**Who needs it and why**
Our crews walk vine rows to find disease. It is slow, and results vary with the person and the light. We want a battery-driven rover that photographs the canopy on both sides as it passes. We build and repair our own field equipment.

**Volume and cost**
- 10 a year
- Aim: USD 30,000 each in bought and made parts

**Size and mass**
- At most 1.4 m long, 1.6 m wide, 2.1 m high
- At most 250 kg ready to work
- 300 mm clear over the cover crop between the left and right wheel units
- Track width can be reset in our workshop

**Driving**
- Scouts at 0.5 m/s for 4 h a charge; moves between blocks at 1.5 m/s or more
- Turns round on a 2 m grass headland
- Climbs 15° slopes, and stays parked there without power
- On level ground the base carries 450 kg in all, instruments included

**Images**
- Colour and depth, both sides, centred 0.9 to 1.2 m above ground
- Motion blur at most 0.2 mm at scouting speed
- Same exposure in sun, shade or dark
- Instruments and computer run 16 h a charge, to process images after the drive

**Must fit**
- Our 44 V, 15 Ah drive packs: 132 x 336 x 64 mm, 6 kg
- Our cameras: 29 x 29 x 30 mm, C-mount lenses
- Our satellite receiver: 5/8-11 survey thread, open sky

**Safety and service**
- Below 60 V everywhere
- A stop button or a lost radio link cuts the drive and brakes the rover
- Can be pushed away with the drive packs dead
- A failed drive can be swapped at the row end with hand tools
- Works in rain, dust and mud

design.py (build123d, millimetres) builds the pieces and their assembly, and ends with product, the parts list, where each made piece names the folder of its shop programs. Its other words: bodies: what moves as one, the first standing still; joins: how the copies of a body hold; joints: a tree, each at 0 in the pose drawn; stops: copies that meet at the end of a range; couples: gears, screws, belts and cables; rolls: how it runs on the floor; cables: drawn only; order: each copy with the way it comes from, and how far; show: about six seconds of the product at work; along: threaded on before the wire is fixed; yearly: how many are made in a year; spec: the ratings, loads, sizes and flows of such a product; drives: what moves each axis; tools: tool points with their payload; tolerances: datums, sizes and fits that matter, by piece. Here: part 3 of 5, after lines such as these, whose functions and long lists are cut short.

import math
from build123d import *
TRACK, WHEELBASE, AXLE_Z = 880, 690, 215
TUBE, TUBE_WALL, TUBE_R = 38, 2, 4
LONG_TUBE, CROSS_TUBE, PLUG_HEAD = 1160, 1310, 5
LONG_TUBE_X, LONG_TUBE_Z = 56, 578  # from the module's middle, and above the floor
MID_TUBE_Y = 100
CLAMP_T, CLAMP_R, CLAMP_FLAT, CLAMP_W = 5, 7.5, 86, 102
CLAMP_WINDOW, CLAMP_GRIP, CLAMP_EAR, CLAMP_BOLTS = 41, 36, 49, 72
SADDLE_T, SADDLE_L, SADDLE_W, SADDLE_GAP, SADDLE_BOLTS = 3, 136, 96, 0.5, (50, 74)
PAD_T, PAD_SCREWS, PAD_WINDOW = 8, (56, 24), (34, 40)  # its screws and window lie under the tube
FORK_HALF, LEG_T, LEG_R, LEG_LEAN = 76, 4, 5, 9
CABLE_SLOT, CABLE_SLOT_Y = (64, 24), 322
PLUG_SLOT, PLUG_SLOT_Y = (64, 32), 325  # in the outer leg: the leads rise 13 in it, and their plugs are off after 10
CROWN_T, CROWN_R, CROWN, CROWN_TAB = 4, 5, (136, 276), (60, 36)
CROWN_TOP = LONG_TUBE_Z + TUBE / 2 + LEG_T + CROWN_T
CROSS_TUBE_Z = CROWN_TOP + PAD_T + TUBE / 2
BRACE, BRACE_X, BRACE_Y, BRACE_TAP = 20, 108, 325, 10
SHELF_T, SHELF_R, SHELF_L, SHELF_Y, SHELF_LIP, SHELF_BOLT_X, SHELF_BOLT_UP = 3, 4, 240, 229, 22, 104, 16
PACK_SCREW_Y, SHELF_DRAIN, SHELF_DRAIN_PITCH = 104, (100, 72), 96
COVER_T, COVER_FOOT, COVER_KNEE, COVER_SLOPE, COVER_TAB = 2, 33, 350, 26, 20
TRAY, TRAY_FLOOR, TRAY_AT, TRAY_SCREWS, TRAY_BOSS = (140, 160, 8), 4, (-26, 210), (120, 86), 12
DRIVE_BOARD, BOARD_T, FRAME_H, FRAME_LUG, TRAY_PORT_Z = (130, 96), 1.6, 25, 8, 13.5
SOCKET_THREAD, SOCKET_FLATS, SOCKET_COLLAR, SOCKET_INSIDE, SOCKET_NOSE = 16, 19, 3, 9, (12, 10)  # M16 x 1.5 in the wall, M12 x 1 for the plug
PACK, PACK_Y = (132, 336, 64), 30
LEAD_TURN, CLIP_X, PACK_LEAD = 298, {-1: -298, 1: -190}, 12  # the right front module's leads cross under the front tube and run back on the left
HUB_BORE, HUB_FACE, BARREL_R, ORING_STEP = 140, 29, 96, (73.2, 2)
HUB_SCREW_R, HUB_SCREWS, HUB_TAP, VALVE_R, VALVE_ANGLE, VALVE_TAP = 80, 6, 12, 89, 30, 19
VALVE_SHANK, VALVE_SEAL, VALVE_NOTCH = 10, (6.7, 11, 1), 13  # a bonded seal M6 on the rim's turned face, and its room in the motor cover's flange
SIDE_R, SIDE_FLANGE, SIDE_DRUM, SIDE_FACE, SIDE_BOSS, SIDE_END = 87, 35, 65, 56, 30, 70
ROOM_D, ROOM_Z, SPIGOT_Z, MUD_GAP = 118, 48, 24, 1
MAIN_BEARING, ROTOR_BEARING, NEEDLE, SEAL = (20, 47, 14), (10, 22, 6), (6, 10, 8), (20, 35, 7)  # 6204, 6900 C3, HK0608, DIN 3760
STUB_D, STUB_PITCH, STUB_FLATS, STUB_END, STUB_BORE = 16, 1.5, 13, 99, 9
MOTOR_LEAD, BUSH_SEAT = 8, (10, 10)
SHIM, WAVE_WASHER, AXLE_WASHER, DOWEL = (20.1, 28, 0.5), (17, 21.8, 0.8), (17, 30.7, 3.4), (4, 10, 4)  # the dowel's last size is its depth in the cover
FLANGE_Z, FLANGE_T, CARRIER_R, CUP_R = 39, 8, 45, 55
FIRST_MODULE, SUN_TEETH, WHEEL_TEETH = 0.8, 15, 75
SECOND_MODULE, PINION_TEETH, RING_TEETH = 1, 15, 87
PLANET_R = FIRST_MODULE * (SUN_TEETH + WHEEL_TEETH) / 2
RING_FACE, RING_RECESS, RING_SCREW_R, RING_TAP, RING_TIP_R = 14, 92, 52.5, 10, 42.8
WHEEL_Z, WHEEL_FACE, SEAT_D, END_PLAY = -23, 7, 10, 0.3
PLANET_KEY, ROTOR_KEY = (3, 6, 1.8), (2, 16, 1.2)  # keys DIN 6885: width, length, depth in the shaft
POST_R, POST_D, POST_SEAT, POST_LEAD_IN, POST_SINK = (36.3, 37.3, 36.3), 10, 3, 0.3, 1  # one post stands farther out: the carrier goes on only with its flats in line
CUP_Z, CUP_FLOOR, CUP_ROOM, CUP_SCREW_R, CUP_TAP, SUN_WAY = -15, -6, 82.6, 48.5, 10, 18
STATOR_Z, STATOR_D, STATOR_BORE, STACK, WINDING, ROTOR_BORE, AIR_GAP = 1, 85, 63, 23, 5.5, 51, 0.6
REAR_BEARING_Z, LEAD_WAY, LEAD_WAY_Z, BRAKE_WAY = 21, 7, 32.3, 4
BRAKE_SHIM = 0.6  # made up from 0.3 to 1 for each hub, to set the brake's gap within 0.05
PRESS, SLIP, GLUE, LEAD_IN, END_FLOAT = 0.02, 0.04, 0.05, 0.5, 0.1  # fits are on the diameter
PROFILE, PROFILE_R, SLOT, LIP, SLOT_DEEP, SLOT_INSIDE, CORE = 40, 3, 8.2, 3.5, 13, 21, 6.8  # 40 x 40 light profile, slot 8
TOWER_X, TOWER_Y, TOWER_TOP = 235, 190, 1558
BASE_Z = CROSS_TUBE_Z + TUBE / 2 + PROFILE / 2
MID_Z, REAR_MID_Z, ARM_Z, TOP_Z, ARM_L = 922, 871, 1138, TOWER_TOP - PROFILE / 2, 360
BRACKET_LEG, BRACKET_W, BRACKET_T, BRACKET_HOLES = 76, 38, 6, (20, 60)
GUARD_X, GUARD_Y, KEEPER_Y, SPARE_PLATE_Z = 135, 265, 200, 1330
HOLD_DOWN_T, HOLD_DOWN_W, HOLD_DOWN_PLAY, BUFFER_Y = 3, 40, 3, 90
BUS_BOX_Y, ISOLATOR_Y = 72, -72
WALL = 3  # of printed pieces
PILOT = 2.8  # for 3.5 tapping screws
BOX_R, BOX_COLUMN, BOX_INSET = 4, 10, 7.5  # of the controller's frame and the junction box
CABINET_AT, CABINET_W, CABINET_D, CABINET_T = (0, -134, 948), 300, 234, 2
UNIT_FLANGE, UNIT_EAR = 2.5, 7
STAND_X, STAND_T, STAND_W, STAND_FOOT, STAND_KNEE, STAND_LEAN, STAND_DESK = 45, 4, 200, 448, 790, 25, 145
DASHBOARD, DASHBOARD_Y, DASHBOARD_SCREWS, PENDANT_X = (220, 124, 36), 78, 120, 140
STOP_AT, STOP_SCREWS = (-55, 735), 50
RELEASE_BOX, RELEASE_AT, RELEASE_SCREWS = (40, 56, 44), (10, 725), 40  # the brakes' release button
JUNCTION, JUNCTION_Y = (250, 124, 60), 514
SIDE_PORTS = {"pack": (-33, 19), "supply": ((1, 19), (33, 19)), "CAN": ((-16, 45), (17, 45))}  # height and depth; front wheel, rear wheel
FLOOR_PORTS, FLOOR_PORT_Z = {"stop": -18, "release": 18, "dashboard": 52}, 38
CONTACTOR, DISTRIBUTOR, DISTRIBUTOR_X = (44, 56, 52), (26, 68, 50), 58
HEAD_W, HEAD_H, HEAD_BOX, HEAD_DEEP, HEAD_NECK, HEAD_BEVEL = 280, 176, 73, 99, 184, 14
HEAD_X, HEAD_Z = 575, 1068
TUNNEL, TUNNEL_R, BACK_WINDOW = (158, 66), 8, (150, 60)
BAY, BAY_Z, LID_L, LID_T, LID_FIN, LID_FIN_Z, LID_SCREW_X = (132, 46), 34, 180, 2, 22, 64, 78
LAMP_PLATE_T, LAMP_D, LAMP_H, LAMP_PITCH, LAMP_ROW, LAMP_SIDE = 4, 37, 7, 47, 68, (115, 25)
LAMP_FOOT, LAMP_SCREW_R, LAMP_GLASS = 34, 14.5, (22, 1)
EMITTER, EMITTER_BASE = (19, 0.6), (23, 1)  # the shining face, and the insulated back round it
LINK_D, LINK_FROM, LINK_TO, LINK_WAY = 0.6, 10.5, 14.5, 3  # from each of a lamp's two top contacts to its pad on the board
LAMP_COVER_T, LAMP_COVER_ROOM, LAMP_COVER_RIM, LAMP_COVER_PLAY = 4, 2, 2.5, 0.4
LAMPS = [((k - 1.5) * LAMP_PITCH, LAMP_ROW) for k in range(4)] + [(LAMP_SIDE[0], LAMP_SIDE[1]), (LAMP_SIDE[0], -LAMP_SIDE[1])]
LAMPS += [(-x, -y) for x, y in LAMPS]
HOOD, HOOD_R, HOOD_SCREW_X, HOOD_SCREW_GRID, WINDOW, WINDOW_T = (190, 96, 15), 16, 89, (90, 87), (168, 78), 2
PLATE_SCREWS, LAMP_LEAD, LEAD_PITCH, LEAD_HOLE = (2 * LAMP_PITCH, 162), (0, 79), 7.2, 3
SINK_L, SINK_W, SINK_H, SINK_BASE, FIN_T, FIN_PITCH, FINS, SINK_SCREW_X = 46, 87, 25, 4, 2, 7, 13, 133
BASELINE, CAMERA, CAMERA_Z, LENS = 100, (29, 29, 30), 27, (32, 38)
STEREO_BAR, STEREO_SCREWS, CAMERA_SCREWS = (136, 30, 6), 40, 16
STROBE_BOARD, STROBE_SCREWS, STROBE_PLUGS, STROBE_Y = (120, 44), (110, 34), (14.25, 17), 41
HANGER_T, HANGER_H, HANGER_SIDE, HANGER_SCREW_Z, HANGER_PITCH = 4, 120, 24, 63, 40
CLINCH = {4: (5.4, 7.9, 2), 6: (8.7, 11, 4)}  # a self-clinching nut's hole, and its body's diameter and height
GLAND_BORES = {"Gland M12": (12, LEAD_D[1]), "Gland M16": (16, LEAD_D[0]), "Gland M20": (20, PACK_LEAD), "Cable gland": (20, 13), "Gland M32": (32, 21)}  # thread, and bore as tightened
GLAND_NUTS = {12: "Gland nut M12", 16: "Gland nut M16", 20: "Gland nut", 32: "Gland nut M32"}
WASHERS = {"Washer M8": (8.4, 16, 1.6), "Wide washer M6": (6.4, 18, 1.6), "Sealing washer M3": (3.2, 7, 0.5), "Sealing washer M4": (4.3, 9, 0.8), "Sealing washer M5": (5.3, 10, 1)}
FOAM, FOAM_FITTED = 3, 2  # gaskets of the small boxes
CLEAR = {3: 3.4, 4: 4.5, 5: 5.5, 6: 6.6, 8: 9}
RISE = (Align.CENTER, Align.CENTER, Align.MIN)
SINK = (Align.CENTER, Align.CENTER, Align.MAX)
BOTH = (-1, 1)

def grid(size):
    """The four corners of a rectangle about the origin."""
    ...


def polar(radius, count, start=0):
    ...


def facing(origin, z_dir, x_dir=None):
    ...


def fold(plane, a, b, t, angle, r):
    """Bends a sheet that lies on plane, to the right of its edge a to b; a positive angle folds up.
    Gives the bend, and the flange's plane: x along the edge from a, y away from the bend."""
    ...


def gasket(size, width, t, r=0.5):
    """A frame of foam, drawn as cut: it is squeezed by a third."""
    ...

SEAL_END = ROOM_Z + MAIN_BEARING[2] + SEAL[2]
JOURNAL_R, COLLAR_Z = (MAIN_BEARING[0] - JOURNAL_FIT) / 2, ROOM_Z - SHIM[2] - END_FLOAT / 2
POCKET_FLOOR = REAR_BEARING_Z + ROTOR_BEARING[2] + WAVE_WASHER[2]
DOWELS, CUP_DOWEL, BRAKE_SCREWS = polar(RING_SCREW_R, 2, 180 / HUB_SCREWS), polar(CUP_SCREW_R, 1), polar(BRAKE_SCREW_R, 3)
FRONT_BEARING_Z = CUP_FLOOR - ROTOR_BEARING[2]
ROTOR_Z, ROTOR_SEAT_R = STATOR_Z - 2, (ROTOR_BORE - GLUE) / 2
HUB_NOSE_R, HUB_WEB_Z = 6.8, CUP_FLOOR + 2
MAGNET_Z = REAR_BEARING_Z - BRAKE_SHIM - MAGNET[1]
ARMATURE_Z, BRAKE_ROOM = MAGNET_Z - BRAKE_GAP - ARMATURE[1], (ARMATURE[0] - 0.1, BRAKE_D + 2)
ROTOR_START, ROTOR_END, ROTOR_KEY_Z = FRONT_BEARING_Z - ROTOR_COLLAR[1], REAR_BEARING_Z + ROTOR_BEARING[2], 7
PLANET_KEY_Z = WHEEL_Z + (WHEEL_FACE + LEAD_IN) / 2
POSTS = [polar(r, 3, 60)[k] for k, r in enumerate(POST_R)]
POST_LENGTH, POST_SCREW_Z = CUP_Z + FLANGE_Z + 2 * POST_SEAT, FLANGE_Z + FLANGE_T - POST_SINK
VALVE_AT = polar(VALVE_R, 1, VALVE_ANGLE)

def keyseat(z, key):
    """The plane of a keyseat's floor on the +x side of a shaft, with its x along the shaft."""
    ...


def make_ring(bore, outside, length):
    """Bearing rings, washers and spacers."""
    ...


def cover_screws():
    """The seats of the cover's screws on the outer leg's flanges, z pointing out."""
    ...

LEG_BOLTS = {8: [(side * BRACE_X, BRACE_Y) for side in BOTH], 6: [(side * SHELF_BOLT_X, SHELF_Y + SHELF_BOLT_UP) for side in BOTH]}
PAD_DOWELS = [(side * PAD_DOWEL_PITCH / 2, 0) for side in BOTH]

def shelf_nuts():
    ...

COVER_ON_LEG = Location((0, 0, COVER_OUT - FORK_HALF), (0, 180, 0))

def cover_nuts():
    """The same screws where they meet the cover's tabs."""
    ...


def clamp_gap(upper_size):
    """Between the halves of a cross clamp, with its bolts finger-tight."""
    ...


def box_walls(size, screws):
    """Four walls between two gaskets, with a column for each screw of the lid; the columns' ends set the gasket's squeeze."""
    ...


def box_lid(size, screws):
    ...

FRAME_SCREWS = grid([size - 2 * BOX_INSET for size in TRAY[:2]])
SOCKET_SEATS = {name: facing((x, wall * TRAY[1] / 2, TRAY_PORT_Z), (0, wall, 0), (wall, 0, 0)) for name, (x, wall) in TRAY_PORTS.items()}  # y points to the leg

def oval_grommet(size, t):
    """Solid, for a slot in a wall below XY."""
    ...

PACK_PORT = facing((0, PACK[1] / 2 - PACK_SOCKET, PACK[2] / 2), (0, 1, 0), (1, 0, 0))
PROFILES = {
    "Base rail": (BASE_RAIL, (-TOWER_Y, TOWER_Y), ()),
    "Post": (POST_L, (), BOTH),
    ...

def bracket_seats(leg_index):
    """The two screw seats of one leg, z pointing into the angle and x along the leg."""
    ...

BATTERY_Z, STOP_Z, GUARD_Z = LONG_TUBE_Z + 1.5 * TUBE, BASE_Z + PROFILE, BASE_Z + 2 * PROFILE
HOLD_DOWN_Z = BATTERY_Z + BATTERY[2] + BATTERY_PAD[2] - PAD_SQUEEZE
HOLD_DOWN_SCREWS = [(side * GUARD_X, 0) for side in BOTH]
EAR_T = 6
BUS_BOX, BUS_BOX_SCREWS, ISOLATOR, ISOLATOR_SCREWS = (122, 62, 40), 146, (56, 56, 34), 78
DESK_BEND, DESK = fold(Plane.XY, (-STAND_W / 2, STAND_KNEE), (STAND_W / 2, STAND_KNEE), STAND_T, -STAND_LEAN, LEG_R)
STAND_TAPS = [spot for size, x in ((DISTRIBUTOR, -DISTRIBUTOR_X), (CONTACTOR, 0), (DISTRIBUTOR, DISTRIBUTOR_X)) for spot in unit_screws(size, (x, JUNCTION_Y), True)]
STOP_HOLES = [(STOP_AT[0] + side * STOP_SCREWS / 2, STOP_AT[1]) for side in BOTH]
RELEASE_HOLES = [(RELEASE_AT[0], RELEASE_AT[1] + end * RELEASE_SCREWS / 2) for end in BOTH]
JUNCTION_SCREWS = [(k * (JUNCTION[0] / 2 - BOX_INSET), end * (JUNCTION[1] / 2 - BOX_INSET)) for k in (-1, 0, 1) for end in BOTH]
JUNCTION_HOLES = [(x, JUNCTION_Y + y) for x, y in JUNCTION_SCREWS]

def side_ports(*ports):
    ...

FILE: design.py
JUNCTION_PORTS = {  # the seats of the glands, which grip every lead
    "Gland M20": side_ports(SIDE_PORTS["pack"]),
    "Gland M16": side_ports(*SIDE_PORTS["supply"]),
    "Gland M12": side_ports(*SIDE_PORTS["CAN"]) + [facing((-x, -JUNCTION[1] / 2, FLOOR_PORT_Z), (0, -1, 0)) for x in FLOOR_PORTS.values()],
}


def make_junction_box():
    """Stays on the stand with its leads; terminals and fuses are reached by the lid."""
    with BuildPart() as box:
        add(box_walls(JUNCTION, JUNCTION_SCREWS))
        with Locations(*JUNCTION_SCREWS):
            Cylinder(3.5, FOAM_FITTED, align=RISE)
            Cylinder(PILOT / 2, 14, align=RISE, mode=Mode.SUBTRACT)
        for gland, seats in JUNCTION_PORTS.items():
            with Locations(*seats):
                Hole(GLAND_BORES[gland][0] / 2 + 0.2, WALL + 1)
    return box.part


def make_junction_lid():
    return box_lid(JUNCTION, JUNCTION_SCREWS)


def make_junction_gasket():
    return gasket(JUNCTION[:2], WALL + 0.3, FOAM, BOX_R)


def make_dashboard():
    w, h, deep = DASHBOARD
    with BuildPart() as dashboard:
        with BuildSketch():
            RectangleRounded(w, h, 24)
        extrude(amount=deep)
        fillet(dashboard.edges().group_by(Axis.Z)[-1], 5)
        with Locations((0, 0, deep)):
            Box(w - 50, h - 30, 3, mode=Mode.SUBTRACT)  # screen
        with GridLocations(DASHBOARD_SCREWS, 0, 2, 1):
            Cylinder(3, 12, align=RISE, mode=Mode.SUBTRACT)
    return dashboard.part


def make_pendant():
    with BuildPart() as pendant:
        with BuildSketch():
            RectangleRounded(48, 104, 12)
        extrude(amount=28)
        chamfer(pendant.edges().group_by(Axis.Z)[-1], 4)
        with Locations((0, 26, 28)):
            Cone(11, 5, 14, align=RISE)  # thumb stick
        with Locations((0, -18, 28)), GridLocations(18, 20, 2, 2):
            Cylinder(5, 2, align=RISE)
    return pendant.part


STOP_BOX = (68, 68, 54)


def make_stop_station():
    with BuildPart() as box:
        Box(*STOP_BOX, align=RISE)
        fillet(box.edges().filter_by(Axis.Z), 6)
        Cylinder(14.5, STOP_BOX[2] + 11, align=RISE)
        with GridLocations(STOP_SCREWS, 0, 2, 1):
            Cylinder(2, 10, align=RISE, mode=Mode.SUBTRACT)
    return box.part


def make_stop_button():
    with BuildPart() as button:
        with Locations((0, 0, STOP_BOX[2] + 11)):
            Cylinder(9, 9, align=RISE)
        with Locations((0, 0, STOP_BOX[2] + 20)):
            Cylinder(20, 19, align=RISE)
        fillet(button.edges().sort_by(Axis.Z)[-1], 9)
    return button.part


def make_release_station():
    """A collar guards its button against a knock."""
    with BuildPart() as box:
        Box(*RELEASE_BOX, align=RISE)
        fillet(box.edges().filter_by(Axis.Z), 5)
        with Locations((0, 0, RELEASE_BOX[2])):
            add(make_ring(22.4, 30, 10))
        with GridLocations(0, RELEASE_SCREWS, 1, 2):
            Cylinder(2, 10, align=RISE, mode=Mode.SUBTRACT)
    return box.part


def make_release_button():
    with BuildPart() as button:
        with Locations((0, 0, RELEASE_BOX[2])):
            Cylinder(11, 9, align=RISE)
        fillet(button.edges().sort_by(Axis.Z)[-1], 1)
    return button.part


# ================================================================ camera head
BAR_TOP = -CAMERA[1] / 2
BAR_FOOT = BAR_TOP - STEREO_BAR[2]
INSERT_D, INSERT_L = 6, 8
HANGER_Y = ARM_Z - HEAD_Z - HANGER_PITCH  # the middle of the hanger, above the head's middle
HANGER_SEATS = [(HANGER_Y + k * HANGER_PITCH, HANGER_SCREW_Z) for k in (-1, 0, 1)]
STROBE_PORT, PORT_SLOT, PORT_LEADS = (0, HEAD_H / 2 - 22), (24, 10), {-7: 3, 0: 5, 7: 3}  # place and size of each lead


def make_head_housing():
    """A shell round the camera tunnel, with a bay above and below it."""
    with BuildPart() as housing:
        Box(HEAD_W, HEAD_H, HEAD_BOX, align=RISE)
        chamfer(housing.edges().filter_by(Axis.Y).group_by(Axis.Z)[0], HEAD_BEVEL)
        Box(HEAD_NECK, HEAD_H, HEAD_DEEP, align=RISE)
        with BuildPart(mode=Mode.SUBTRACT) as room:
            with Locations((0, 0, WALL)):
                Box(HEAD_W - 2 * WALL, HEAD_H - 2 * WALL, HEAD_BOX - 2 * WALL, align=RISE)
                chamfer(room.edges().filter_by(Axis.Y).group_by(Axis.Z)[0], HEAD_BEVEL - 1)
                Box(HEAD_NECK - 2 * WALL, HEAD_H - 2 * WALL, HEAD_DEEP, align=RISE)
        with BuildSketch():
            RectangleRounded(TUNNEL[0] + 2 * WALL, TUNNEL[1] + 2 * WALL, TUNNEL_R + WALL)
        extrude(amount=HEAD_DEEP)
        with BuildSketch(Plane.XY.offset(WALL)):
            RectangleRounded(*TUNNEL, TUNNEL_R)
        extrude(amount=HEAD_DEEP, mode=Mode.SUBTRACT)
        with BuildSketch():
            RectangleRounded(*BACK_WINDOW, TUNNEL_R)
            with Locations(STROBE_PORT):
                SlotOverall(*PORT_SLOT)
        extrude(amount=WALL, mode=Mode.SUBTRACT)
        with Locations(*[Plane((0, side * HEAD_H / 2, BAY_Z), x_dir=(1, 0, 0), z_dir=(0, side, 0)) for side in BOTH]):
            Box(*BAY, WALL, align=SINK, mode=Mode.SUBTRACT)
            with GridLocations(2 * LID_SCREW_X, 0, 2, 1):
                with Locations((0, 0, FOAM_FITTED)):
                    Cylinder(4.5, 15, align=SINK)
                    Cylinder(PILOT / 2, 13, align=SINK, mode=Mode.SUBTRACT)
        with Locations((0, 0, HEAD_DEEP)), Locations(*grid(PLATE_SCREWS)):
            Box(10, 10, 16, align=SINK)
            Cylinder(PILOT / 2, 12, align=SINK, mode=Mode.SUBTRACT)
        with Locations(Plane((0, STROBE_Y, BAY_Z), x_dir=(1, 0, 0), z_dir=(0, 1, 0))), Locations(*grid(STROBE_SCREWS)):
            Cylinder(3.5, STROBE_Y - TUNNEL[1] / 2, align=SINK)
            Cylinder(1.15, 9, align=SINK, mode=Mode.SUBTRACT)
        with Locations(Plane((0, BAR_FOOT, CAMERA_Z), x_dir=(1, 0, 0), z_dir=(0, 1, 0))):
            Box(STEREO_SCREWS + 14, STEREO_BAR[1] - 10, TUNNEL[1] / 2 + BAR_FOOT, align=SINK)
            with GridLocations(STEREO_SCREWS, 0, 2, 1):
                Cylinder(CLEAR[4] / 2, TUNNEL[1] / 2 + BAR_FOOT + WALL, align=SINK, mode=Mode.SUBTRACT)
        with Locations(*[Plane((side * HEAD_W / 2, y, z), z_dir=(side, 0, 0)) for side in BOTH for y, z in HANGER_SEATS]):
            Box(15, 15, INSERT_L + 4, align=SINK)
            Cylinder(INSERT_D / 2, INSERT_L + 2, align=SINK, mode=Mode.SUBTRACT)
    return housing.part


def make_bay_gasket():
    return gasket((BAY[0] + 2 * WALL, BAY[1] + 2 * WALL), WALL, FOAM)


def make_port_grommet():
    with BuildPart() as grommet:
        add(oval_grommet(PORT_SLOT, WALL))
        for x, d in PORT_LEADS.items():
            with Locations((x, 0)):
                Hole(d / 2)
    return grommet.part


LID_BACK = 4


def make_head_lid():
    """Lies on XY with y along the head's depth; its fin stands up at the front."""
    knee = LID_FIN_Z - 2 * LID_T
    with BuildPart() as lid:
        with BuildSketch():
            with Locations((0, LID_BACK)):
                Rectangle(LID_L, knee - LID_BACK, align=(Align.CENTER, Align.MIN))
            with Locations((-LID_SCREW_X, BAY_Z), (LID_SCREW_X, BAY_Z)):
                Circle(1.9, mode=Mode.SUBTRACT)
        extrude(amount=LID_T)
        bend, flap = fold(Plane.XY, (-LID_L / 2, knee), (LID_L / 2, knee), LID_T, 90, LID_T)
        add(bend)
        with BuildSketch(flap) as fin:
            Rectangle(LID_L, LID_FIN, align=Align.MIN)
            fillet(fin.vertices().group_by(Axis.Y)[-1], 6)
            with Locations((LID_L / 2, LID_FIN / 2)), GridLocations(36, 0, 5, 1):
                Circle(2.25, mode=Mode.SUBTRACT)
        extrude(amount=LID_T)
    return lid.part


HOOD_SCREWS = [(side * HOOD_SCREW_X, 0) for side in BOTH] + grid(HOOD_SCREW_GRID)
LAMP_SEATS = [Location((x, y), 90 * (abs(y) == LAMP_ROW)) for x, y in LAMPS]  # a lamp's screws lie along its x, and its links along its y
LAMP_SCREWS = [tuple((seat * Pos(side * LAMP_SCREW_R, 0)).position)[:2] for seat in LAMP_SEATS for side in BOTH]
SINK_X, SINK_Y = (HEAD_W - SINK_L) / 2, (HEAD_H - SINK_W) / 2
SINK_TAPS = [(side * (FINS - 2) * FIN_PITCH / 2, 0, SINK_SCREW_X - SINK_X) for side in BOTH]
SINK_SCREWS = [(x, y + tap[0]) for x, y in grid((2 * SINK_SCREW_X, 2 * SINK_Y)) for tap in SINK_TAPS]


def lamp_face(screw_hole):
    with BuildSketch() as face:
        RectangleRounded(HEAD_W, HEAD_H, 2)
        RectangleRounded(*TUNNEL, TUNNEL_R, mode=Mode.SUBTRACT)
        for d, spots in ((4, grid(PLATE_SCREWS)), (CLEAR[3], SINK_SCREWS), (screw_hole, HOOD_SCREWS + LAMP_SCREWS)):
            with Locations(*spots):
                Circle(d / 2, mode=Mode.SUBTRACT)
    return face.sketch


def make_lamp_plate():
    with BuildPart() as plate:
        extrude(lamp_face(3), LAMP_PLATE_T)
        with BuildSketch(), Locations(LAMP_LEAD):
            SlotCenterToCenter(LEAD_PITCH, 8)
        extrude(amount=LAMP_PLATE_T, mode=Mode.SUBTRACT)
    return plate.part


def make_lamp_board():
    with BuildPart() as board:
        extrude(lamp_face(CLEAR[3]), BOARD_T)
        with Locations(LAMP_LEAD), GridLocations(LEAD_PITCH, 0, 2, 1):
            Hole(LEAD_HOLE / 2)
    return board.part


def make_lamp_cover():
    """The head's dark face. It shuts in the board's resistors, joints and leads; its rims are bedded on the board in silicone."""
    wells = ((HEADS["TAPPING"][3.5][0] + 1, grid(PLATE_SCREWS)), (HEADS["ISO4762"][3][0] + 1, SINK_SCREWS))
    with BuildPart() as cover:
        with BuildSketch():
            RectangleRounded(HEAD_W, HEAD_H, 2)
            RectangleRounded(*TUNNEL, TUNNEL_R, mode=Mode.SUBTRACT)
            for d, places in (*wells, (CLEAR[3], HOOD_SCREWS), (LAMP_FOOT + LAMP_COVER_PLAY, LAMPS)):
                with Locations(*places):
                    Circle(d / 2, mode=Mode.SUBTRACT)
        extrude(amount=LAMP_COVER_T)
        with BuildSketch():
            Rectangle(HEAD_W - 2 * LAMP_COVER_RIM, HEAD_H - 2 * LAMP_COVER_RIM)
            RectangleRounded(*HOOD[:2], HOOD_R, mode=Mode.SUBTRACT)
            for d, places in wells:
                with Locations(*places):
                    RectangleRounded(d + 2 * LAMP_COVER_RIM + 2, d + 2 * LAMP_COVER_RIM + 2, 2, mode=Mode.SUBTRACT)
        extrude(amount=LAMP_COVER_ROOM, mode=Mode.SUBTRACT)
    return cover.part


def sink_section():
    with BuildSketch() as section:
        Rectangle(SINK_W, SINK_BASE, align=(Align.CENTER, Align.MIN))
        with GridLocations(FIN_PITCH, 0, FINS, 1):
            Rectangle(FIN_T, SINK_H, align=(Align.CENTER, Align.MIN))
    return section.sketch


def make_heat_sink():
    """A length of finned profile along z; its base lies on y = 0."""
    with BuildPart() as sink:
        extrude(sink_section(), SINK_L / 2, both=True)
        with Locations(*SINK_TAPS):
            Cylinder(3 / 2, 2 * SINK_BASE, rotation=(90, 0, 0), mode=Mode.SUBTRACT)
    return sink.part


WINDOW_SEAT = WINDOW_T + 0.8  # the 1 mm gasket is squeezed by a fifth
HOOD_SEAT = HOOD[2] - 4


def make_lens_hood():
    with BuildPart() as hood:
        with BuildSketch():
            RectangleRounded(*HOOD[:2], HOOD_R)
            RectangleRounded(*TUNNEL, TUNNEL_R, mode=Mode.SUBTRACT)
        extrude(amount=HOOD[2])
        fillet(hood.edges().group_by(Axis.Z)[-1], 2)
        with BuildSketch():
            RectangleRounded(WINDOW[0] + 1, WINDOW[1] + 1, TUNNEL_R)
        extrude(amount=WINDOW_SEAT, mode=Mode.SUBTRACT)
        with Locations((0, 0, HOOD[2])), Locations(*HOOD_SCREWS):
            CounterBoreHole(CLEAR[3] / 2, 3, HOOD[2] - HOOD_SEAT)
    return hood.part


def make_window():
    with BuildPart() as window:
        with BuildSketch():
            RectangleRounded(*WINDOW, TUNNEL_R)
        extrude(amount=WINDOW_T)
    return window.part


def make_window_gasket():
    with BuildPart() as gasket:
        with BuildSketch():
            RectangleRounded(*WINDOW, TUNNEL_R)
            RectangleRounded(*TUNNEL, TUNNEL_R, mode=Mode.SUBTRACT)
        extrude(amount=1)
    return gasket.part


def make_lamp_emitter():
    """Both contacts lie on top of its back plate, beside the shining face."""
    with BuildPart() as emitter:
        Cylinder(EMITTER_BASE[0] / 2, EMITTER_BASE[1], align=RISE)
        Cylinder(EMITTER[0] / 2, EMITTER_BASE[1] + EMITTER[1], align=RISE)
    return emitter.part


def make_lamp_reflector():
    """The lamp's holder: two screws draw its ledge onto the emitter and its flange onto the cover, and the links pass under its foot."""
    pocket, glass = EMITTER_BASE[0] / 2 + 0.1, LAMP_H - LAMP_GLASS[1]
    with BuildPart() as reflector:
        with BuildSketch(Plane.XZ):
            Polygon((pocket, 0), (LAMP_FOOT / 2, 0), (LAMP_FOOT / 2, LAMP_COVER_T), (LAMP_D / 2, LAMP_COVER_T), (LAMP_D / 2, LAMP_H - 0.5), (LAMP_D / 2 - 0.5, LAMP_H),
                    ((LAMP_GLASS[0] + GLUE) / 2, LAMP_H), ((LAMP_GLASS[0] + GLUE) / 2, glass), (LAMP_GLASS[0] / 2 - 0.6, glass),
                    (EMITTER[0] / 2 + 0.2, EMITTER_BASE[1]), (pocket, EMITTER_BASE[1]), align=None)
        revolve(axis=Axis.Z)
        Box(LINK_WAY, 2 * LINK_TO + LINK_WAY, LINK_WAY, align=RISE, mode=Mode.SUBTRACT)
        with GridLocations(2 * LAMP_SCREW_R, 0, 2, 1):
            Hole(CLEAR[3] / 2)
    return reflector.part


def make_lamp_glass():
    with BuildPart() as glass:
        Cylinder(LAMP_GLASS[0] / 2, LAMP_GLASS[1], align=RISE)
    return glass.part


def make_strobe_board():
    with BuildPart() as board:
        Box(*STROBE_BOARD, BOARD_T, align=RISE)
        with Locations(*grid(STROBE_SCREWS)):
            Hole(1.6)
    return board.part


CAMERA_HOLES = grid((BASELINE, CAMERA_SCREWS))

STEREO_TAPS = [(side * STEREO_SCREWS / 2, 0) for side in BOTH]


def make_stereo_bar():
    with BuildPart() as bar:
        Box(*STEREO_BAR, align=RISE)
        with Locations(*CAMERA_HOLES):
            Hole(CLEAR[3] / 2)
        with Locations(*STEREO_TAPS):
            Hole(4 / 2)
    return bar.part


def make_camera():
    with BuildPart() as camera:
        Box(*CAMERA)
        chamfer(camera.edges().filter_by(Axis.Z), 2)
        with Locations((0, 0, CAMERA[2] / 2)):
            Cylinder(25.4 / 2, 5, align=SINK, mode=Mode.SUBTRACT)  # C-mount
        with Locations((0, -6, -CAMERA[2] / 2)):
            Box(22, 8, 16, align=SINK)  # data plug
        with Locations((0, 7, -CAMERA[2] / 2)):
            Cylinder(5, 16, align=SINK)  # trigger plug
        with Locations(*[(0, BAR_TOP, side * CAMERA_SCREWS / 2 - 2) for side in BOTH]):
            Cylinder(3 / 2, 10, rotation=(90, 0, 0), mode=Mode.SUBTRACT)
    return camera.part


def make_lens():
    d, length = LENS
    with BuildPart() as lens:
        with BuildSketch(Plane.XZ):
            with BuildLine():
                Polyline((0, -4), (25.4 / 2, -4), (25.4 / 2, 0), (d / 2 - 2, 0), (d / 2 - 2, 12), (d / 2, 12), (d / 2, length), (d / 2 - 2, length), (d / 2 - 4, length - 5))
                RadiusArc((d / 2 - 4, length - 5), (0, length - 2), -26)
                Line((0, length - 2), (0, -4))
            make_face()
        revolve(axis=Axis.Z)
    return lens.part


HANGER_R = HANGER_T + 1
HANGER_HOLES = [(0, side * HANGER_PITCH) for side in BOTH]
HANGER_KNEE = PROFILE / 2 + 2 * HANGER_T - HANGER_T - HANGER_R


def make_head_hanger():
    """Lies on XY across the arm's end, y up, and folds out along the head's side at +x."""
    with BuildPart() as hanger:
        with BuildSketch() as plate:
            with Locations((HANGER_KNEE, 0)):
                Rectangle(HANGER_KNEE + PROFILE / 2, HANGER_H, align=(Align.MAX, Align.CENTER))
            fillet(plate.vertices().group_by(Axis.X)[0], 4)
            with Locations((0, 0), *HANGER_HOLES):
                Circle(CLEAR[8] / 2, mode=Mode.SUBTRACT)
        extrude(amount=HANGER_T)
        bend, flap = fold(Plane.XY, (HANGER_KNEE, HANGER_H / 2), (HANGER_KNEE, -HANGER_H / 2), HANGER_T, 90, HANGER_R)
        add(bend)
        with BuildSketch(flap) as cheek:
            Rectangle(HANGER_H, HANGER_SIDE, align=Align.MIN)
            fillet(cheek.vertices().group_by(Axis.Y)[-1], 4)
            with Locations((HANGER_H / 2, HEAD_X + HANGER_SCREW_Z - TOWER_X - PROFILE / 2 - ARM_L - flap.origin.Z)), GridLocations(HANGER_PITCH, 0, 3, 1):
                Circle(CLEAR[5] / 2, mode=Mode.SUBTRACT)
        extrude(amount=HANGER_T)
    return hanger.part


# ================================================================ fasteners
HEADS = {  # diameter and height of the head, by thread
    "ISO4762": {3: (5.5, 3), 4: (7, 4), 5: (8.5, 5), 6: (10, 6), 8: (13, 8)},
    "ISO7380": {3: (5.7, 1.65), 4: (7.6, 2.2), 5: (9.5, 2.75), 6: (10.5, 3.3), 8: (14, 4.4)},
    "ISO10642": {3: (6.72, 1.86), 4: (8.96, 2.48), 5: (11.2, 3.1)},
    "TAPPING": {2.9: (5.5, 2.4), 3.5: (6.6, 2.9)},
}


def make_screw(standard, d, length):
    head, high = HEADS[standard][d]
    point = 0.8 * d if standard == "TAPPING" else 0.08 * d
    shank = [(0, -length), (d / 2 - min(point, 0.4 * d), -length), (d / 2, point - length)]
    with BuildPart() as screw:
        with BuildSketch(Plane.XZ):
            if standard == "ISO10642":
                Polygon(*shank, (d / 2, -high), (head / 2, 0), (0, 0), align=None)
            elif standard == "ISO4762":
                Polygon(*shank, (d / 2, 0), (head / 2, 0), (head / 2, high), (0, high), align=None)
            else:
                with BuildLine():
                    Polyline((head / 4, high), (0, high), *shank, (d / 2, 0), (head / 2, 0))
                    RadiusArc((head / 2, 0), (head / 4, high), -head / 2)
                make_face()
        revolve(axis=Axis.Z)
        with BuildSketch(Plane.XY.offset(0 if standard == "ISO10642" else high)):
            RegularPolygon(d * (0.38 if standard == "ISO4762" else 0.31), 6, major_radius=False)
        extrude(amount=-high / 2, mode=Mode.SUBTRACT)
    return screw.part


def make_nut(d, flats, high, collar=0):
    with BuildPart() as nut:
        with BuildSketch():
            RegularPolygon(flats / 2, 6, major_radius=False)
        extrude(amount=high)
        if collar:
            Cylinder(flats / 2 - 0.5, high + collar, align=RISE)
        Hole(d / 2)
    return nut.part


def make_clinch_nut(d):
    shank, body, high = CLINCH[d]
    with BuildPart() as nut:
        Cylinder(body / 2, high, align=RISE)
        Cylinder(shank / 2, 0.9, align=SINK)
        Hole(d / 2)
    return nut.part


def make_insert():
    with BuildPart() as insert:
        Cylinder(INSERT_D / 2, INSERT_L, align=SINK)
        Hole(5 / 2)
    return insert.part


def make_thumb_screw():
    with BuildPart() as screw:
        Cylinder(3, 12, align=SINK)
        Cylinder(6, 10, align=RISE)
        with Locations((0, 0, 10)):
            Cylinder(12, 5, align=RISE)
    return screw.part


# ================================================================ where each copy stands, and how it gets there
X, Y, Z = Vector(1, 0, 0), Vector(0, 1, 0), Vector(0, 0, 1)
HERE, OVER, ROUND = Location(), Rot(180, 0, 0), Rot(0, 0, 180)
SCREW_NAMES = {"ISO4762": "Cap screw M", "ISO7380": "Button screw M", "ISO10642": "Countersunk screw M", "TAPPING": "Tapping screw "}
PLACES, SCREWS, BODIES = {}, {}, {"frame": []}
JOINS, JOINTS, STOPS, COUPLES, DRIVES, WHEELS, CABLES = [], [], [], [], [], [], []


def point(frame, *at):
    return (frame * Pos(*at)).position


def heading(frame, way):
    return tuple(round(c, 5) + 0.0 for c in (point(frame, way) - frame.position).normalized())


def spots(points, z, turn=HERE):
    return [Pos(x, y, z) * turn for x, y in points]


def new_copy(piece, place, body=None):
    PLACES.setdefault(piece, []).append(place)
    name = f"{piece}-{len(PLACES[piece])}"
    if body:
        BODIES.setdefault(body, []).append(name)
    return name


def join(how, these, those):
    """Joins copies in pairs, or each of these to the one of those."""
    JOINS.extend([a, b, how] for a, b in zip(these, those * len(these) if len(those) == 1 else those))


class Group:
    """What is built together. Places are given in its frame; a way is the side that a copy comes from, in the copy's own axes."""

    def __init__(self, name, frame=HERE):
        self.name, self.frame, self.steps = name, frame, []

    def put(self, piece, places=(HERE,), way=Z, travel=60, body=None):
        places = [self.frame * place for place in places]
        names = [new_copy(piece, place, body) for place in places]
        for side in dict.fromkeys(heading(place, way) for place in places):
            self.steps.append({"put": [name for name, place in zip(names, places) if heading(place, way) == side], "from": side, "travel": travel})
        return names

    def unit(self, pieces, place, way=Z, travel=60, bodies=(None, None)):
        """The two parts of one bought unit."""
        names = [new_copy(piece, self.frame * place, body) for piece, body in zip(pieces, bodies)]
        self.steps.append({"put": names, "from": heading(self.frame * place, way), "travel": travel})
        return [[name] for name in names]

    def screw(self, standard, d, length, seats, body=None, room=2):
        piece = f"{SCREW_NAMES[standard]}{d}x{length}"
        SCREWS[piece] = {"bought": f"{standard} {'' if standard == 'TAPPING' else 'M'}{d}x{length}", "finish": "stainless steel"}
        return self.put(piece, seats, Z, length + room, body)

    def washers(self, piece, seats, body=None):
        """Gives the seats on top of them."""
        self.put(piece, seats, travel=10, body=body)
        return [seat * Pos(0, 0, WASHERS[piece][2]) for seat in seats]

    def take(self, group, way=Z, travel=100):
        self.steps += [{"group": group.name, "steps": group.steps}, {"put": ["@" + group.name], "from": heading(self.frame, way), "travel": travel}]


class Rail(Group):
    """A length of profile. Its slot nuts slide in from one end before it is fitted."""

    def __init__(self, piece, middle, along):
        super().__init__(f"{piece.lower()} {len(PLACES.get(piece, ())) + 1}")
        self.place, self.length = facing(middle, along, X if along == Z else Z.cross(along)), PROFILES[piece][0]
        self.copy = self.put(piece, [self.place])
        self.nuts = {"put": [], "from": tuple(along), "travel": self.length + PROFILE}

    def nut(self, kind, face):
        if not self.nuts["put"]:
            self.steps.append(self.nuts)
        self.nuts["put"].append(new_copy(kind, face * Pos(0, 0, -LIP)))

    def bolt(self, group, d, length, faces, through):
        """Screws a piece of thickness through to this rail; each face has its x along the slot."""
        for face in faces:
            self.nut(f"Slot nut M{d}", face)
        group.screw("ISO7380", d, length, [face * Pos(0, 0, through) for face in faces])

    def cap(self, group):
        join("press", group.put("End cap", [self.place * end * Pos(0, 0, self.length / 2) for end in (HERE, OVER)], travel=12), self.copy)


def bracket(group, corner, first, along_first, second, along_second, way=X + Y):
    """An angle bracket in the corner between two rails; with no second rail, that leg is left to be bolted through."""
    place = facing(corner, along_first.cross(along_second), along_first)
    group.put("Angle bracket", [place], way, 30)
    for rail, seats in ((first, bracket_seats(0)), (second, bracket_seats(1))):
        if rail:
            rail.nut("Double slot nut", place * seats[0] * Pos(0, 0, -BRACKET_T))
            group.screw("ISO7380", 8, 16, [place * seat for seat in seats])
    return [place * seat for seat in bracket_seats(1)]


def through_bolts(group, seats, grip, length):
    group.screw("ISO7380", 8, length, seats)
    group.put("Lock nut M8", [seat * Pos(0, 0, -grip) * OVER for seat in seats], travel=55)


def clinch(group, sheet, seats, t, d=4, body=None):
    """Nuts behind a sheet; the seats lie on its outer face."""
    join("press", group.put(f"Clinch nut M{d}", [seat * Pos(0, 0, -t) * OVER for seat in seats], travel=10, body=body), sheet)


def pad(group, place, through):
    group.put("Pad", [place])
    group.screw("ISO7380", 6, 10, [place * seat for seat in spots(grid(PAD_SCREWS), -through, OVER)])


def glands(group, piece, seats, wall):
    """Each with its nut behind the wall; the seats lie on the wall's outer face."""
    names = group.put(piece, seats, travel=15)
    group.put(GLAND_NUTS[GLAND_BORES[piece][0]], [seat * Pos(0, 0, -wall) * OVER for seat in seats], travel=10)
    return names


def shut(group, box, walls, rim, screws):
    """Gasket, lid and screws on the rim of a box's walls."""
    join("glue", group.put(f"{box} gasket", [rim], travel=20), walls)
    group.put(f"{box} lid", [rim * Pos(0, 0, FOAM_FITTED)], travel=20)
    group.screw("TAPPING", 3.5, 13, group.washers("Sealing washer M4", [rim * seat for seat in spots(screws, FOAM_FITTED + LID_T)]))


def hinge(name, frame):
    JOINTS.append({"name": name, "type": "hinge", "on": "frame", "moves": name, "at": tuple(frame.position), "axis": (1, 0, 0)})


def build_wheel(corner, frame, tread):
    """A geared hub motor. The motor is built into its cup first; the gears follow from the other side, and so come off without it."""
    wheel, rotor = f"{corner} wheel", f"{corner} rotor"
    hub = Group(wheel, frame)
    hinge(wheel, frame)
    hinge(rotor, frame)

    def side_cover(piece, turn):
        side = Group(f"{corner} {piece.lower()}", frame * turn)
        cover = side.put(piece, body=wheel)
        seal = side.put("Shaft seal", [Pos(0, 0, SEAL_END - SEAL[2])], -Z, 50, wheel)
        _, outer = side.unit(("Wheel bearing inner", "Wheel bearing outer"), Pos(0, 0, ROOM_Z), -Z, 45, (None, wheel))
        side.put("Hub O-ring", [Pos(0, 0, HUB_FACE - ORING_STEP[1] / 2)], -Z, 10, wheel)
        join("press", outer + seal, cover)
        hub.put("Shim", [turn * Pos(0, 0, COLLAR_Z)])  # chosen to leave the end float
        hub.take(side, heading(turn, Z), 90)

    def with_needles(piece, turn, z):
        cheek = Group(f"{corner} {piece.lower()}", frame * turn)
        copy = cheek.put(piece)
        join("press", cheek.put("Needle bearing", spots(polar(PLANET_R, 3), z), -Z, 15), copy)
        hub.take(cheek, heading(turn, Z), 90)
        return copy

    cup = with_needles("Motor cup", HERE, CUP_Z)
    stator = hub.put("Stator", [Pos(0, 0, STATOR_Z)], travel=50)
    join("glue", stator, cup)

    spindle, braked = Group(rotor, frame), Group(f"{corner} rotor hub", frame)
    shaft = spindle.put("Rotor shaft", body=rotor)
    front, _ = spindle.unit(("Rotor bearing inner", "Rotor bearing outer"), Pos(0, 0, FRONT_BEARING_Z), bodies=(rotor, None))
    spindle.put("Rotor key", [keyseat(ROTOR_KEY_Z, ROTOR_KEY).location], travel=8, body=rotor)
    core = braked.put("Rotor hub", body=rotor)
    braked.put("Brake armature", [Pos(0, 0, ARMATURE_Z)], travel=25, body=rotor)
    braked.screw("ISO10642", 3, 8, spots(BRAKE_SCREWS, HUB_WEB_Z, OVER), rotor)
    magnets = braked.put("Rotor", [Pos(0, 0, ROTOR_Z)], body=rotor)
    spindle.take(braked, travel=60)
    rear, _ = spindle.unit(("Rotor bearing inner", "Rotor bearing outer"), Pos(0, 0, REAR_BEARING_Z), bodies=(rotor, None))
    sun = spindle.put("Sun shaft", way=-Z, body=rotor)
    spindle.put("Sun clip", [Pos(0, 0, ROTOR_END)], -X, 10, rotor)
    join("press", front + rear, shaft)
    join("glue", magnets, core)
    hub.take(spindle, travel=70)  # a guide sleeve on the sun, through the cup's floor, keeps the magnets off the stator
    DRIVES.append({"joint": wheel, "by": stator + magnets, "rated": 60, "peak": 140, "speed": 660, "brake": True})

    hub.put("Wave washer", [Pos(0, 0, POCKET_FLOOR - WAVE_WASHER[2])], travel=10)
    hub.put("Dowel", spots(CUP_DOWEL, FLANGE_Z + DOWEL[2] - DOWEL[1]), travel=15)
    lid = Group(f"{corner} motor stub", frame)
    stub = lid.put("Motor stub")
    # A depth gauge reads the armature from the cup's mouth, with the rotor pushed home, and the magnet from the stub's flange; the shim leaves the gap between them.
    lid.put("Brake shim", [Pos(0, 0, REAR_BEARING_Z - BRAKE_SHIM)], -Z, 10)
    lid.put("Brake magnet", [Pos(0, 0, MAGNET_Z)], -Z, 20)
    lid.screw("ISO10642", 3, 30, spots(BRAKE_SCREWS, FLANGE_Z + FLANGE_T))
    join("press", lid.put("Cable bush", [Pos(0, 0, STUB_END - BUSH_SEAT[1])], travel=15), stub)
    hub.take(lid, travel=45)
    hub.screw("ISO10642", 5, 16, spots(polar(CUP_SCREW_R, HUB_SCREWS, 30), FLANGE_Z + FLANGE_T))

    pinions = {}
    for k in range(3):  # the key times each planet's two gears; all three go in with their marks pointing outward, and the floating sun evens out the rest
        name = f"{corner} planet {k + 1}"
        planet = Group(name, frame * Rot(0, 0, 120 * k) * Pos(PLANET_R, 0))
        pinions[name] = planet.put("Planet pinion", body=name)
        planet.put("Planet key", [keyseat(PLANET_KEY_Z, PLANET_KEY).location], travel=8, body=name)
        gear = planet.put("Planet wheel", [Pos(0, 0, WHEEL_Z)], travel=20, body=name)
        join("press", gear, pinions[name])
        hub.take(planet, -Z, 45)
        hinge(name, planet.frame)
    hub.put("Carrier post", spots(POSTS, -FLANGE_Z - POST_SEAT), -Z, 35)
    ring = hub.put("Ring gear", [OVER], travel=40, body=wheel)  # gears and needles take 30 g of NLGI 1 synthetic gear grease, for life
    COUPLES.extend({"follows": follower, "drive": wheel, "ratio": RING_TEETH / PINION_TEETH, "between": pinion + ring} for follower, pinion in pinions.items())
    COUPLES.append({"follows": rotor, "drive": name, "ratio": -WHEEL_TEETH / SUN_TEETH, "between": sun + gear})
    with_needles("Carrier", OVER, FLANGE_Z)
    hub.screw("ISO10642", 5, 40, spots(POSTS, -POST_SCREW_Z, OVER))
    hub.put("Dowel", [OVER * seat for seat in spots(DOWELS, ROOM_Z + DOWEL[2] - DOWEL[1])], travel=15, body=wheel)
    side_cover("Gear cover", OVER)
    hub.screw("ISO7380", 5, 16, hub.washers("Sealing washer M5", [OVER * seat for seat in spots(polar(RING_SCREW_R, HUB_SCREWS), SIDE_FACE)], wheel), wheel)
    shod = Group(f"{corner} rim", frame)
    rim = shod.put("Rim", body=wheel)
    shod.put("Valve seal", spots(VALVE_AT, HUB_FACE), travel=25, body=wheel)
    shod.put("Tyre valve", spots(VALVE_AT, HUB_FACE + VALVE_SEAL[2]), travel=25, body=wheel)
    tyre = shod.put("Tyre", [tread], travel=120, body=wheel)
    join("press", tyre, rim)  # levered over a flange by way of the well, and seated by its air
    WHEELS.append([wheel, *tyre])
    hub.take(shod, travel=170)
    side_cover("Motor cover", HERE)
    hub.screw("ISO4762", 6, 16, [turn * seat for turn in (HERE, OVER) for seat in spots(polar(HUB_SCREW_R, HUB_SCREWS), SIDE_FLANGE)], wheel)
    return hub


OUTER_LEG = facing((FORK_HALF, 0, AXLE_Z), X, Y)
LEGS = (OUTER_LEG, ROUND * OUTER_LEG)
TRAY_TOP = OUTER_LEG * Pos(*TRAY_AT, LEG_T + TRAY[2])
ON_AXLE = Location((0, 0, AXLE_Z), (0, 90, 0))
CORNERS = {"front left": (-1, -1), "front right": (1, -1), "rear left": (-1, 1), "rear right": (1, 1)}


def module_frame(side, end):
    """On the floor under a wheel, with x pointing out."""
    return Pos(side * TRACK / 2, end * WHEELBASE / 2) * (HERE if side > 0 else ROUND)


def build_module(rover, corner, side, end):
    frame = module_frame(side, end)
    fork = Group(f"{corner} fork", frame)
    crown = fork.put("Crown", [Pos(0, 0, CROWN_TOP - CROWN_T)])
    legs = fork.put("Outer leg", LEGS[:1]) + fork.put("Inner leg", LEGS[1:])
    join("weld", legs, crown)
    join("weld", fork.put("Torque plate", [leg_place * Pos(0, 0, -LEG_T) for leg_place in LEGS], -Y), legs)
    join("press", fork.put("Pad dowel", spots(PAD_DOWELS, CROWN_TOP - CROWN_T), travel=15), crown)  # down to the legs' ledges
    pad(fork, Pos(0, 0, CROWN_TOP), CROWN_T)
    presses = [(k * LONG_TUBE_X, 0) for k in BOTH]
    for y, name in ((-BRACE_X, "first"), (BRACE_X, "second")):
        brace = Group(f"{corner} {name} brace", frame * Pos(0, y))
        brace.put("Brace", [Pos(0, 0, AXLE_Z + BRACE_Y)])
        brace.put("Press screw", spots(presses, LONG_TUBE_Z - TUBE / 2), travel=35)  # 3 kN each, at 5 N m
        brace.put("Jam nut M8", spots(presses, AXLE_Z + BRACE_Y - BRACE / 2, OVER), travel=15)
        fork.take(brace, -Z, 380)
    fork.screw("ISO7380", 8, 12, [leg_place * seat for leg_place in LEGS for seat in spots(LEG_BOLTS[8], LEG_T)])
    rover.take(fork, Y * end, 420)

    module = Group(corner, frame)
    shelf = Group(f"{corner} shelf", Pos(frame.position + Z * (AXLE_Z + SHELF_Y)))
    sheet = shelf.put("Shelf")
    clinch(shelf, sheet, shelf_nuts(), SHELF_T, 6)
    if end > 0:
        join("glue", shelf.put("Pack guide", [facing((k * (FORK_HALF - SHELF_T), 0, SHELF_BOLT_UP), -X * k, Y) for k in BOTH], travel=15), sheet)
    module.take(shelf, Y * side * end, 290)
    module.screw("ISO7380", 6, 12, [leg_place * seat for leg_place in LEGS for seat in spots(LEG_BOLTS[6], LEG_T)], room=40)
    for piece, y, leg_place, copy in zip(("Plug grommet", "Slot grommet"), (PLUG_SLOT_Y, CABLE_SLOT_Y), LEGS, legs):
        join("snap", module.put(piece, [leg_place * Pos(0, y, LEG_T)], travel=10), [copy])
    module.take(build_wheel(corner, frame * ON_AXLE, HERE if side > 0 else OVER), -Z, 260)
    module.put("Axle washer", [leg_place * Pos(0, 0, LEG_T) for leg_place in LEGS], travel=25)
    module.put("Axle nut", [leg_place * Pos(0, 0, LEG_T + AXLE_WASHER[2]) for leg_place in LEGS], travel=25)
    base = module.put("Controller tray", [TRAY_TOP * Pos(0, 0, -TRAY[2])])
    join("glue", module.put("Gap pad", [TRAY_TOP * Pos(0, 0, TRAY_FLOOR - TRAY[2])]) + module.put("Controller gasket", [TRAY_TOP]), base)
    module.put("Controller board", [TRAY_TOP])
    walls = Group(f"{corner} controller frame", frame * TRAY_TOP)
    shell = walls.put("Controller frame")
    for name, seat in SOCKET_SEATS.items():
        walls.put(f"{name} socket", [seat], travel=15)
    walls.put("Socket nut", [seat * Pos(0, 0, -WALL) * OVER for seat in SOCKET_SEATS.values()], travel=10)
    module.take(walls, X, 60)
    module.screw("ISO4762", 3, 20, module.washers("Sealing washer M3", [TRAY_TOP * seat for seat in spots(grid(TRAY_SCREWS), FRAME_LUG)]))
    shut(module, "Controller", shell, TRAY_TOP * Pos(0, 0, FRAME_H), FRAME_SCREWS)
    for name, seat in SOCKET_SEATS.items():
        module.put(f"{name} plug", [TRAY_TOP * seat * Pos(0, 0, SOCKET_COLLAR)], travel=SOCKET_NOSE[1] + 2)
    cover = Group(f"{corner} wheel cover", frame * OUTER_LEG * COVER_ON_LEG)
    clinch(cover, cover.put("Wheel cover"), cover_nuts(), COVER_T)
    module.take(cover, X, 60)
    module.screw("ISO10642", 4, 8, [OUTER_LEG * seat for seat in cover_screws()])
    rover.steps += module.steps


def saddle(group, place, tube_copy):
    join("clamp", group.put("Saddle", [place]), tube_copy)
    group.screw("ISO7380", 8, 12, [place * seat for seat in spots(grid(SADDLE_BOLTS), SADDLE_GAP + SADDLE_T - TUBE)], room=70)


def cross_clamp(group, crossing, upper_size, stop):
    """Two halves squeeze two bars together where they cross; the upper bar runs along the crossing's x. They are drawn finger-tight.
    Each pack of shims is made up once, by feeler gauge, to 0.5 less than its gap, and the bolts are pulled down hard on it, at 15 N m.
    The halves' spring then presses the bars with 1.2 kN a bolt, whatever the torque, at 185 MPa in the ears; any draw from 0.3 to 0.8 holds and stays elastic."""
    above, below, bolts = upper_size - CLAMP_GRIP, TUBE - CLAMP_GRIP, grid((CLAMP_BOLTS, CLAMP_BOLTS))
    group.put("Clamp half", [crossing * Rot(0, 0, 90) * OVER * Pos(0, 0, below)], travel=CLAMP_GRIP + 4)
    group.put(stop, [crossing * seat for seat in spots(bolts, -below)], travel=10)
    group.put("Clamp half", [crossing * Pos(0, 0, above)], travel=CLAMP_GRIP + 4)
    through_bolts(group, [crossing * seat for seat in spots(bolts, -below - CLAMP_T, OVER)], clamp_gap(upper_size) + 2 * CLAMP_T, 30)


def build_chassis(rover):
    long_places = [facing((side * TRACK / 2 + k * LONG_TUBE_X, 0, LONG_TUBE_Z), Y, X) for side in BOTH for k in BOTH]
    long_tubes = rover.put("Long tube", long_places)
    for corner, (side, end) in CORNERS.items():
        build_module(rover, corner, side, end)
    tops = [Pos(x, y, CROWN_TOP) for x, y in grid((TRACK, WHEELBASE))]
    cross_places = [facing((0, end * y, z), X, Y) for y, z in ((WHEELBASE / 2, CROSS_TUBE_Z), (MID_TUBE_Y, LONG_TUBE_Z + TUBE)) for end in BOTH]
    cross_tubes = rover.put("Cross tube", cross_places, Y)
    for k, top in enumerate(tops):
        saddle(rover, top * Pos(0, 0, PAD_T + TUBE), [cross_tubes[k % 2]])
    for x, y in grid((TRACK - 2 * LONG_TUBE_X, 2 * MID_TUBE_Y)):
        cross_clamp(rover, Pos(x, y, LONG_TUBE_Z + TUBE / 2), TUBE, "Tube clamp stop")
    shelves = [Pos(side * TRACK / 2, WHEELBASE / 2, AXLE_Z + SHELF_Y) for side in BOTH]
    places = [shelf * Pos(0, -PACK_Y, SHELF_T) for shelf in shelves]
    packs = rover.put("Traction pack", places, -Y, 280)
    join("press", rover.put("Pack plug", [place * PACK_PORT for place in places], travel=20), packs)  # sprung contacts and a latch hold it
    for x in CLIP_X.values():
        join("clamp", rover.put("Cable clip", [Pos(x, end * MID_TUBE_Y, LONG_TUBE_Z + TUBE) for end in BOTH], -Z), cross_tubes[2:])
    rover.put("Thumb screw", [shelf * Pos(0, end * PACK_SCREW_Y) * OVER for shelf in shelves for end in BOTH], travel=15)
    for tubes, places, length in ((long_tubes, long_places, LONG_TUBE), (cross_tubes, cross_places, CROSS_TUBE)):
        for end in (HERE, OVER):
            join("press", rover.put("Tube plug", [place * end * Pos(0, 0, length / 2) for place in places], travel=20), tubes)
    return cross_tubes


STAND = facing((STAND_X, (WHEELBASE + TUBE) / 2 + PAD_T, 0), Y, -X)
JUNCTION_AT = STAND * Location((0, JUNCTION_Y, 0), (0, 180, 0))
ON_DESK = STAND * DESK.location * Pos(STAND_W / 2, DASHBOARD_Y, STAND_T)


def build_controls(rover, rear_tube):
    """The stand with dashboard, stop button, brake release and junction box."""
    controls = Group("controls")
    stand, clamp = controls.put("Stand", [STAND]), STAND * Pos(0, CROSS_TUBE_Z) * OVER
    pad(controls, clamp, STAND_T)
    controls.put("Contactor", [JUNCTION_AT])
    controls.put("Distribution block", [JUNCTION_AT * Pos(side * DISTRIBUTOR_X, 0) for side in BOTH])
    controls.screw("ISO7380", 4, 8, [STAND * seat for seat in spots(STAND_TAPS, -UNIT_FLANGE, OVER)])
    join("glue", controls.put("Junction gasket", [JUNCTION_AT]), stand)
    box = Group("junction box", JUNCTION_AT)
    shell = box.put("Junction box")
    for piece, seats in JUNCTION_PORTS.items():
        glands(box, piece, seats, WALL)
    controls.take(box, -Y, 70)
    controls.screw("TAPPING", 3.5, 16, controls.washers("Sealing washer M4", [STAND * seat for seat in spots(JUNCTION_HOLES, STAND_T)]))
    shut(controls, "Junction", shell, JUNCTION_AT * Pos(0, 0, JUNCTION[2]), JUNCTION_SCREWS)
    controls.unit(("Stop station", "Stop button"), STAND * Pos(*STOP_AT, STAND_T))
    controls.unit(("Release station", "Release button"), STAND * Pos(*RELEASE_AT, STAND_T))
    controls.screw("ISO7380", 4, 10, [STAND * seat for seat in spots(STOP_HOLES + RELEASE_HOLES, 0, OVER)])
    controls.put("Dashboard", [ON_DESK])
    controls.screw("ISO7380", 6, 12, [ON_DESK * Pos(side * DASHBOARD_SCREWS / 2, 0, -STAND_T) * OVER for side in BOTH])
    join("magnet", controls.put("Pendant", [ON_DESK * Pos(PENDANT_X, -6)]), stand)
    rover.steps += [{"group": controls.name, "steps": controls.steps}, {"put": ["@" + controls.name], "path": [(0, 100, 0), (0, 60, 0)]}]
    saddle(rover, clamp * Pos(0, 0, PAD_T + TUBE), rear_tube)


BUS_BOX_AT, ISOLATOR_AT = (facing((-GUARD_X - PROFILE / 2, y, GUARD_Z), -X, -Y) for y in (BUS_BOX_Y, ISOLATOR_Y))


def build_deck(rover, cross_tubes):
    """The base rails, and the frame that keeps the payload battery. That charges in place; it comes out forward once strap, front stop rail and front cross rail are off."""
    half = PROFILE / 2
    base = {side: Rail("Base rail", (side * TOWER_X, 0, BASE_Z), Y) for side in BOTH}
    for side in BOTH:
        rover.take(base[side])
        base[side].cap(rover)
        join("glue", rover.put("Load plate", [facing((side * (TOWER_X + half), 0, BASE_Z), X * side, Y * side)], travel=20), base[side].copy)
        for end in BOTH:
            cross_clamp(rover, Location((side * TOWER_X, end * WHEELBASE / 2, BASE_Z - half), (0, 0, 90)), PROFILE, "Rail clamp stop")
    cross = {end: Rail("Cross rail", (0, end * GUARD_Y, BASE_Z), X) for end in BOTH}
    stop = {end: Rail("Stop rail", (0, end * GUARD_Y, STOP_Z), X) for end in BOTH}
    for end in BOTH:
        rover.take(cross[end])
        for side in BOTH:
            bracket(rover, (side * (TOWER_X - half), end * (GUARD_Y - half), BASE_Z), base[side], -Y * end, cross[end], -X * side)
        rover.take(stop[end])
        stop[end].cap(rover)
    guard = {side: Rail("Guard rail", (side * GUARD_X, 0, GUARD_Z), Y) for side in BOTH}
    for side in BOTH:
        rover.take(guard[side])
        guard[side].cap(rover)
        for end in BOTH:
            face = Pos(side * GUARD_X, end * GUARD_Y, BASE_Z + half)
            cross[end].nut("Slot nut M8", face)
            rover.screw("ISO4762", 8, 90, rover.washers("Washer M8", [face * Pos(0, 0, 2 * PROFILE)]))
        faces = [facing((side * (GUARD_X - half), end * KEEPER_Y, GUARD_Z), -X * side, Y) for end in BOTH]
        rover.put("Joining plate", [facing(face.position + Z * half, -X * side, Z) for face in faces])
        guard[side].bolt(rover, 8, 16, faces, BRACKET_T)
        front = Vector(side * GUARD_X, -GUARD_Y - half, BASE_Z)
        rover.put("Joining plate", [facing(front + Z * half, -Y, Z)], travel=20)
        cross[-1].bolt(rover, 8, 16, [facing(front, -Y, X)], BRACKET_T)
        stop[-1].bolt(rover, 8, 16, [facing(front + Z * PROFILE, -Y, X)], BRACKET_T)
    rover.put("Bus bar box", [BUS_BOX_AT])
    rover.unit(("Isolator body", "Isolator knob"), ISOLATOR_AT)
    for place, pitch in ((BUS_BOX_AT, BUS_BOX_SCREWS), (ISOLATOR_AT, ISOLATOR_SCREWS)):
        guard[-1].bolt(rover, 6, 16, [place * Pos(end * pitch / 2, 0) for end in BOTH], EAR_T)
    for k in BOTH:
        join("glue", rover.put("Battery pad", [facing((0, k * (GUARD_Y - half), STOP_Z), -Y * k, X)], travel=20), stop[k].copy)
        join("glue", rover.put("Battery buffer", [facing((k * (GUARD_X - half), end * BUFFER_Y, GUARD_Z), -X * k, Y) for end in BOTH], travel=20), guard[k].copy)
    battery = rover.put("Payload battery", [Pos(0, 0, BATTERY_Z)], travel=200)
    join("rests", battery * 2, cross_tubes[2:])
    hold_down = Group("hold-down", Pos(0, 0, HOLD_DOWN_Z))
    strap = hold_down.put("Battery strap")
    join("glue", hold_down.put("Battery pad", [OVER], travel=20), strap)
    rover.take(hold_down, travel=120)
    for side, (x, y) in zip(BOTH, HOLD_DOWN_SCREWS):
        guard[side].bolt(rover, 6, 12, [facing((x, y, GUARD_Z + half), Z, Y)], HOLD_DOWN_T)
    return base, battery


CABINET = facing(CABINET_AT, Y, -X)


def cabinet_wall(side, depth, y):
    """A place on the outside of one of the cabinet's sides, with x toward the door."""
    return facing((side * CABINET_W / 2, y, depth), X * side, Z)
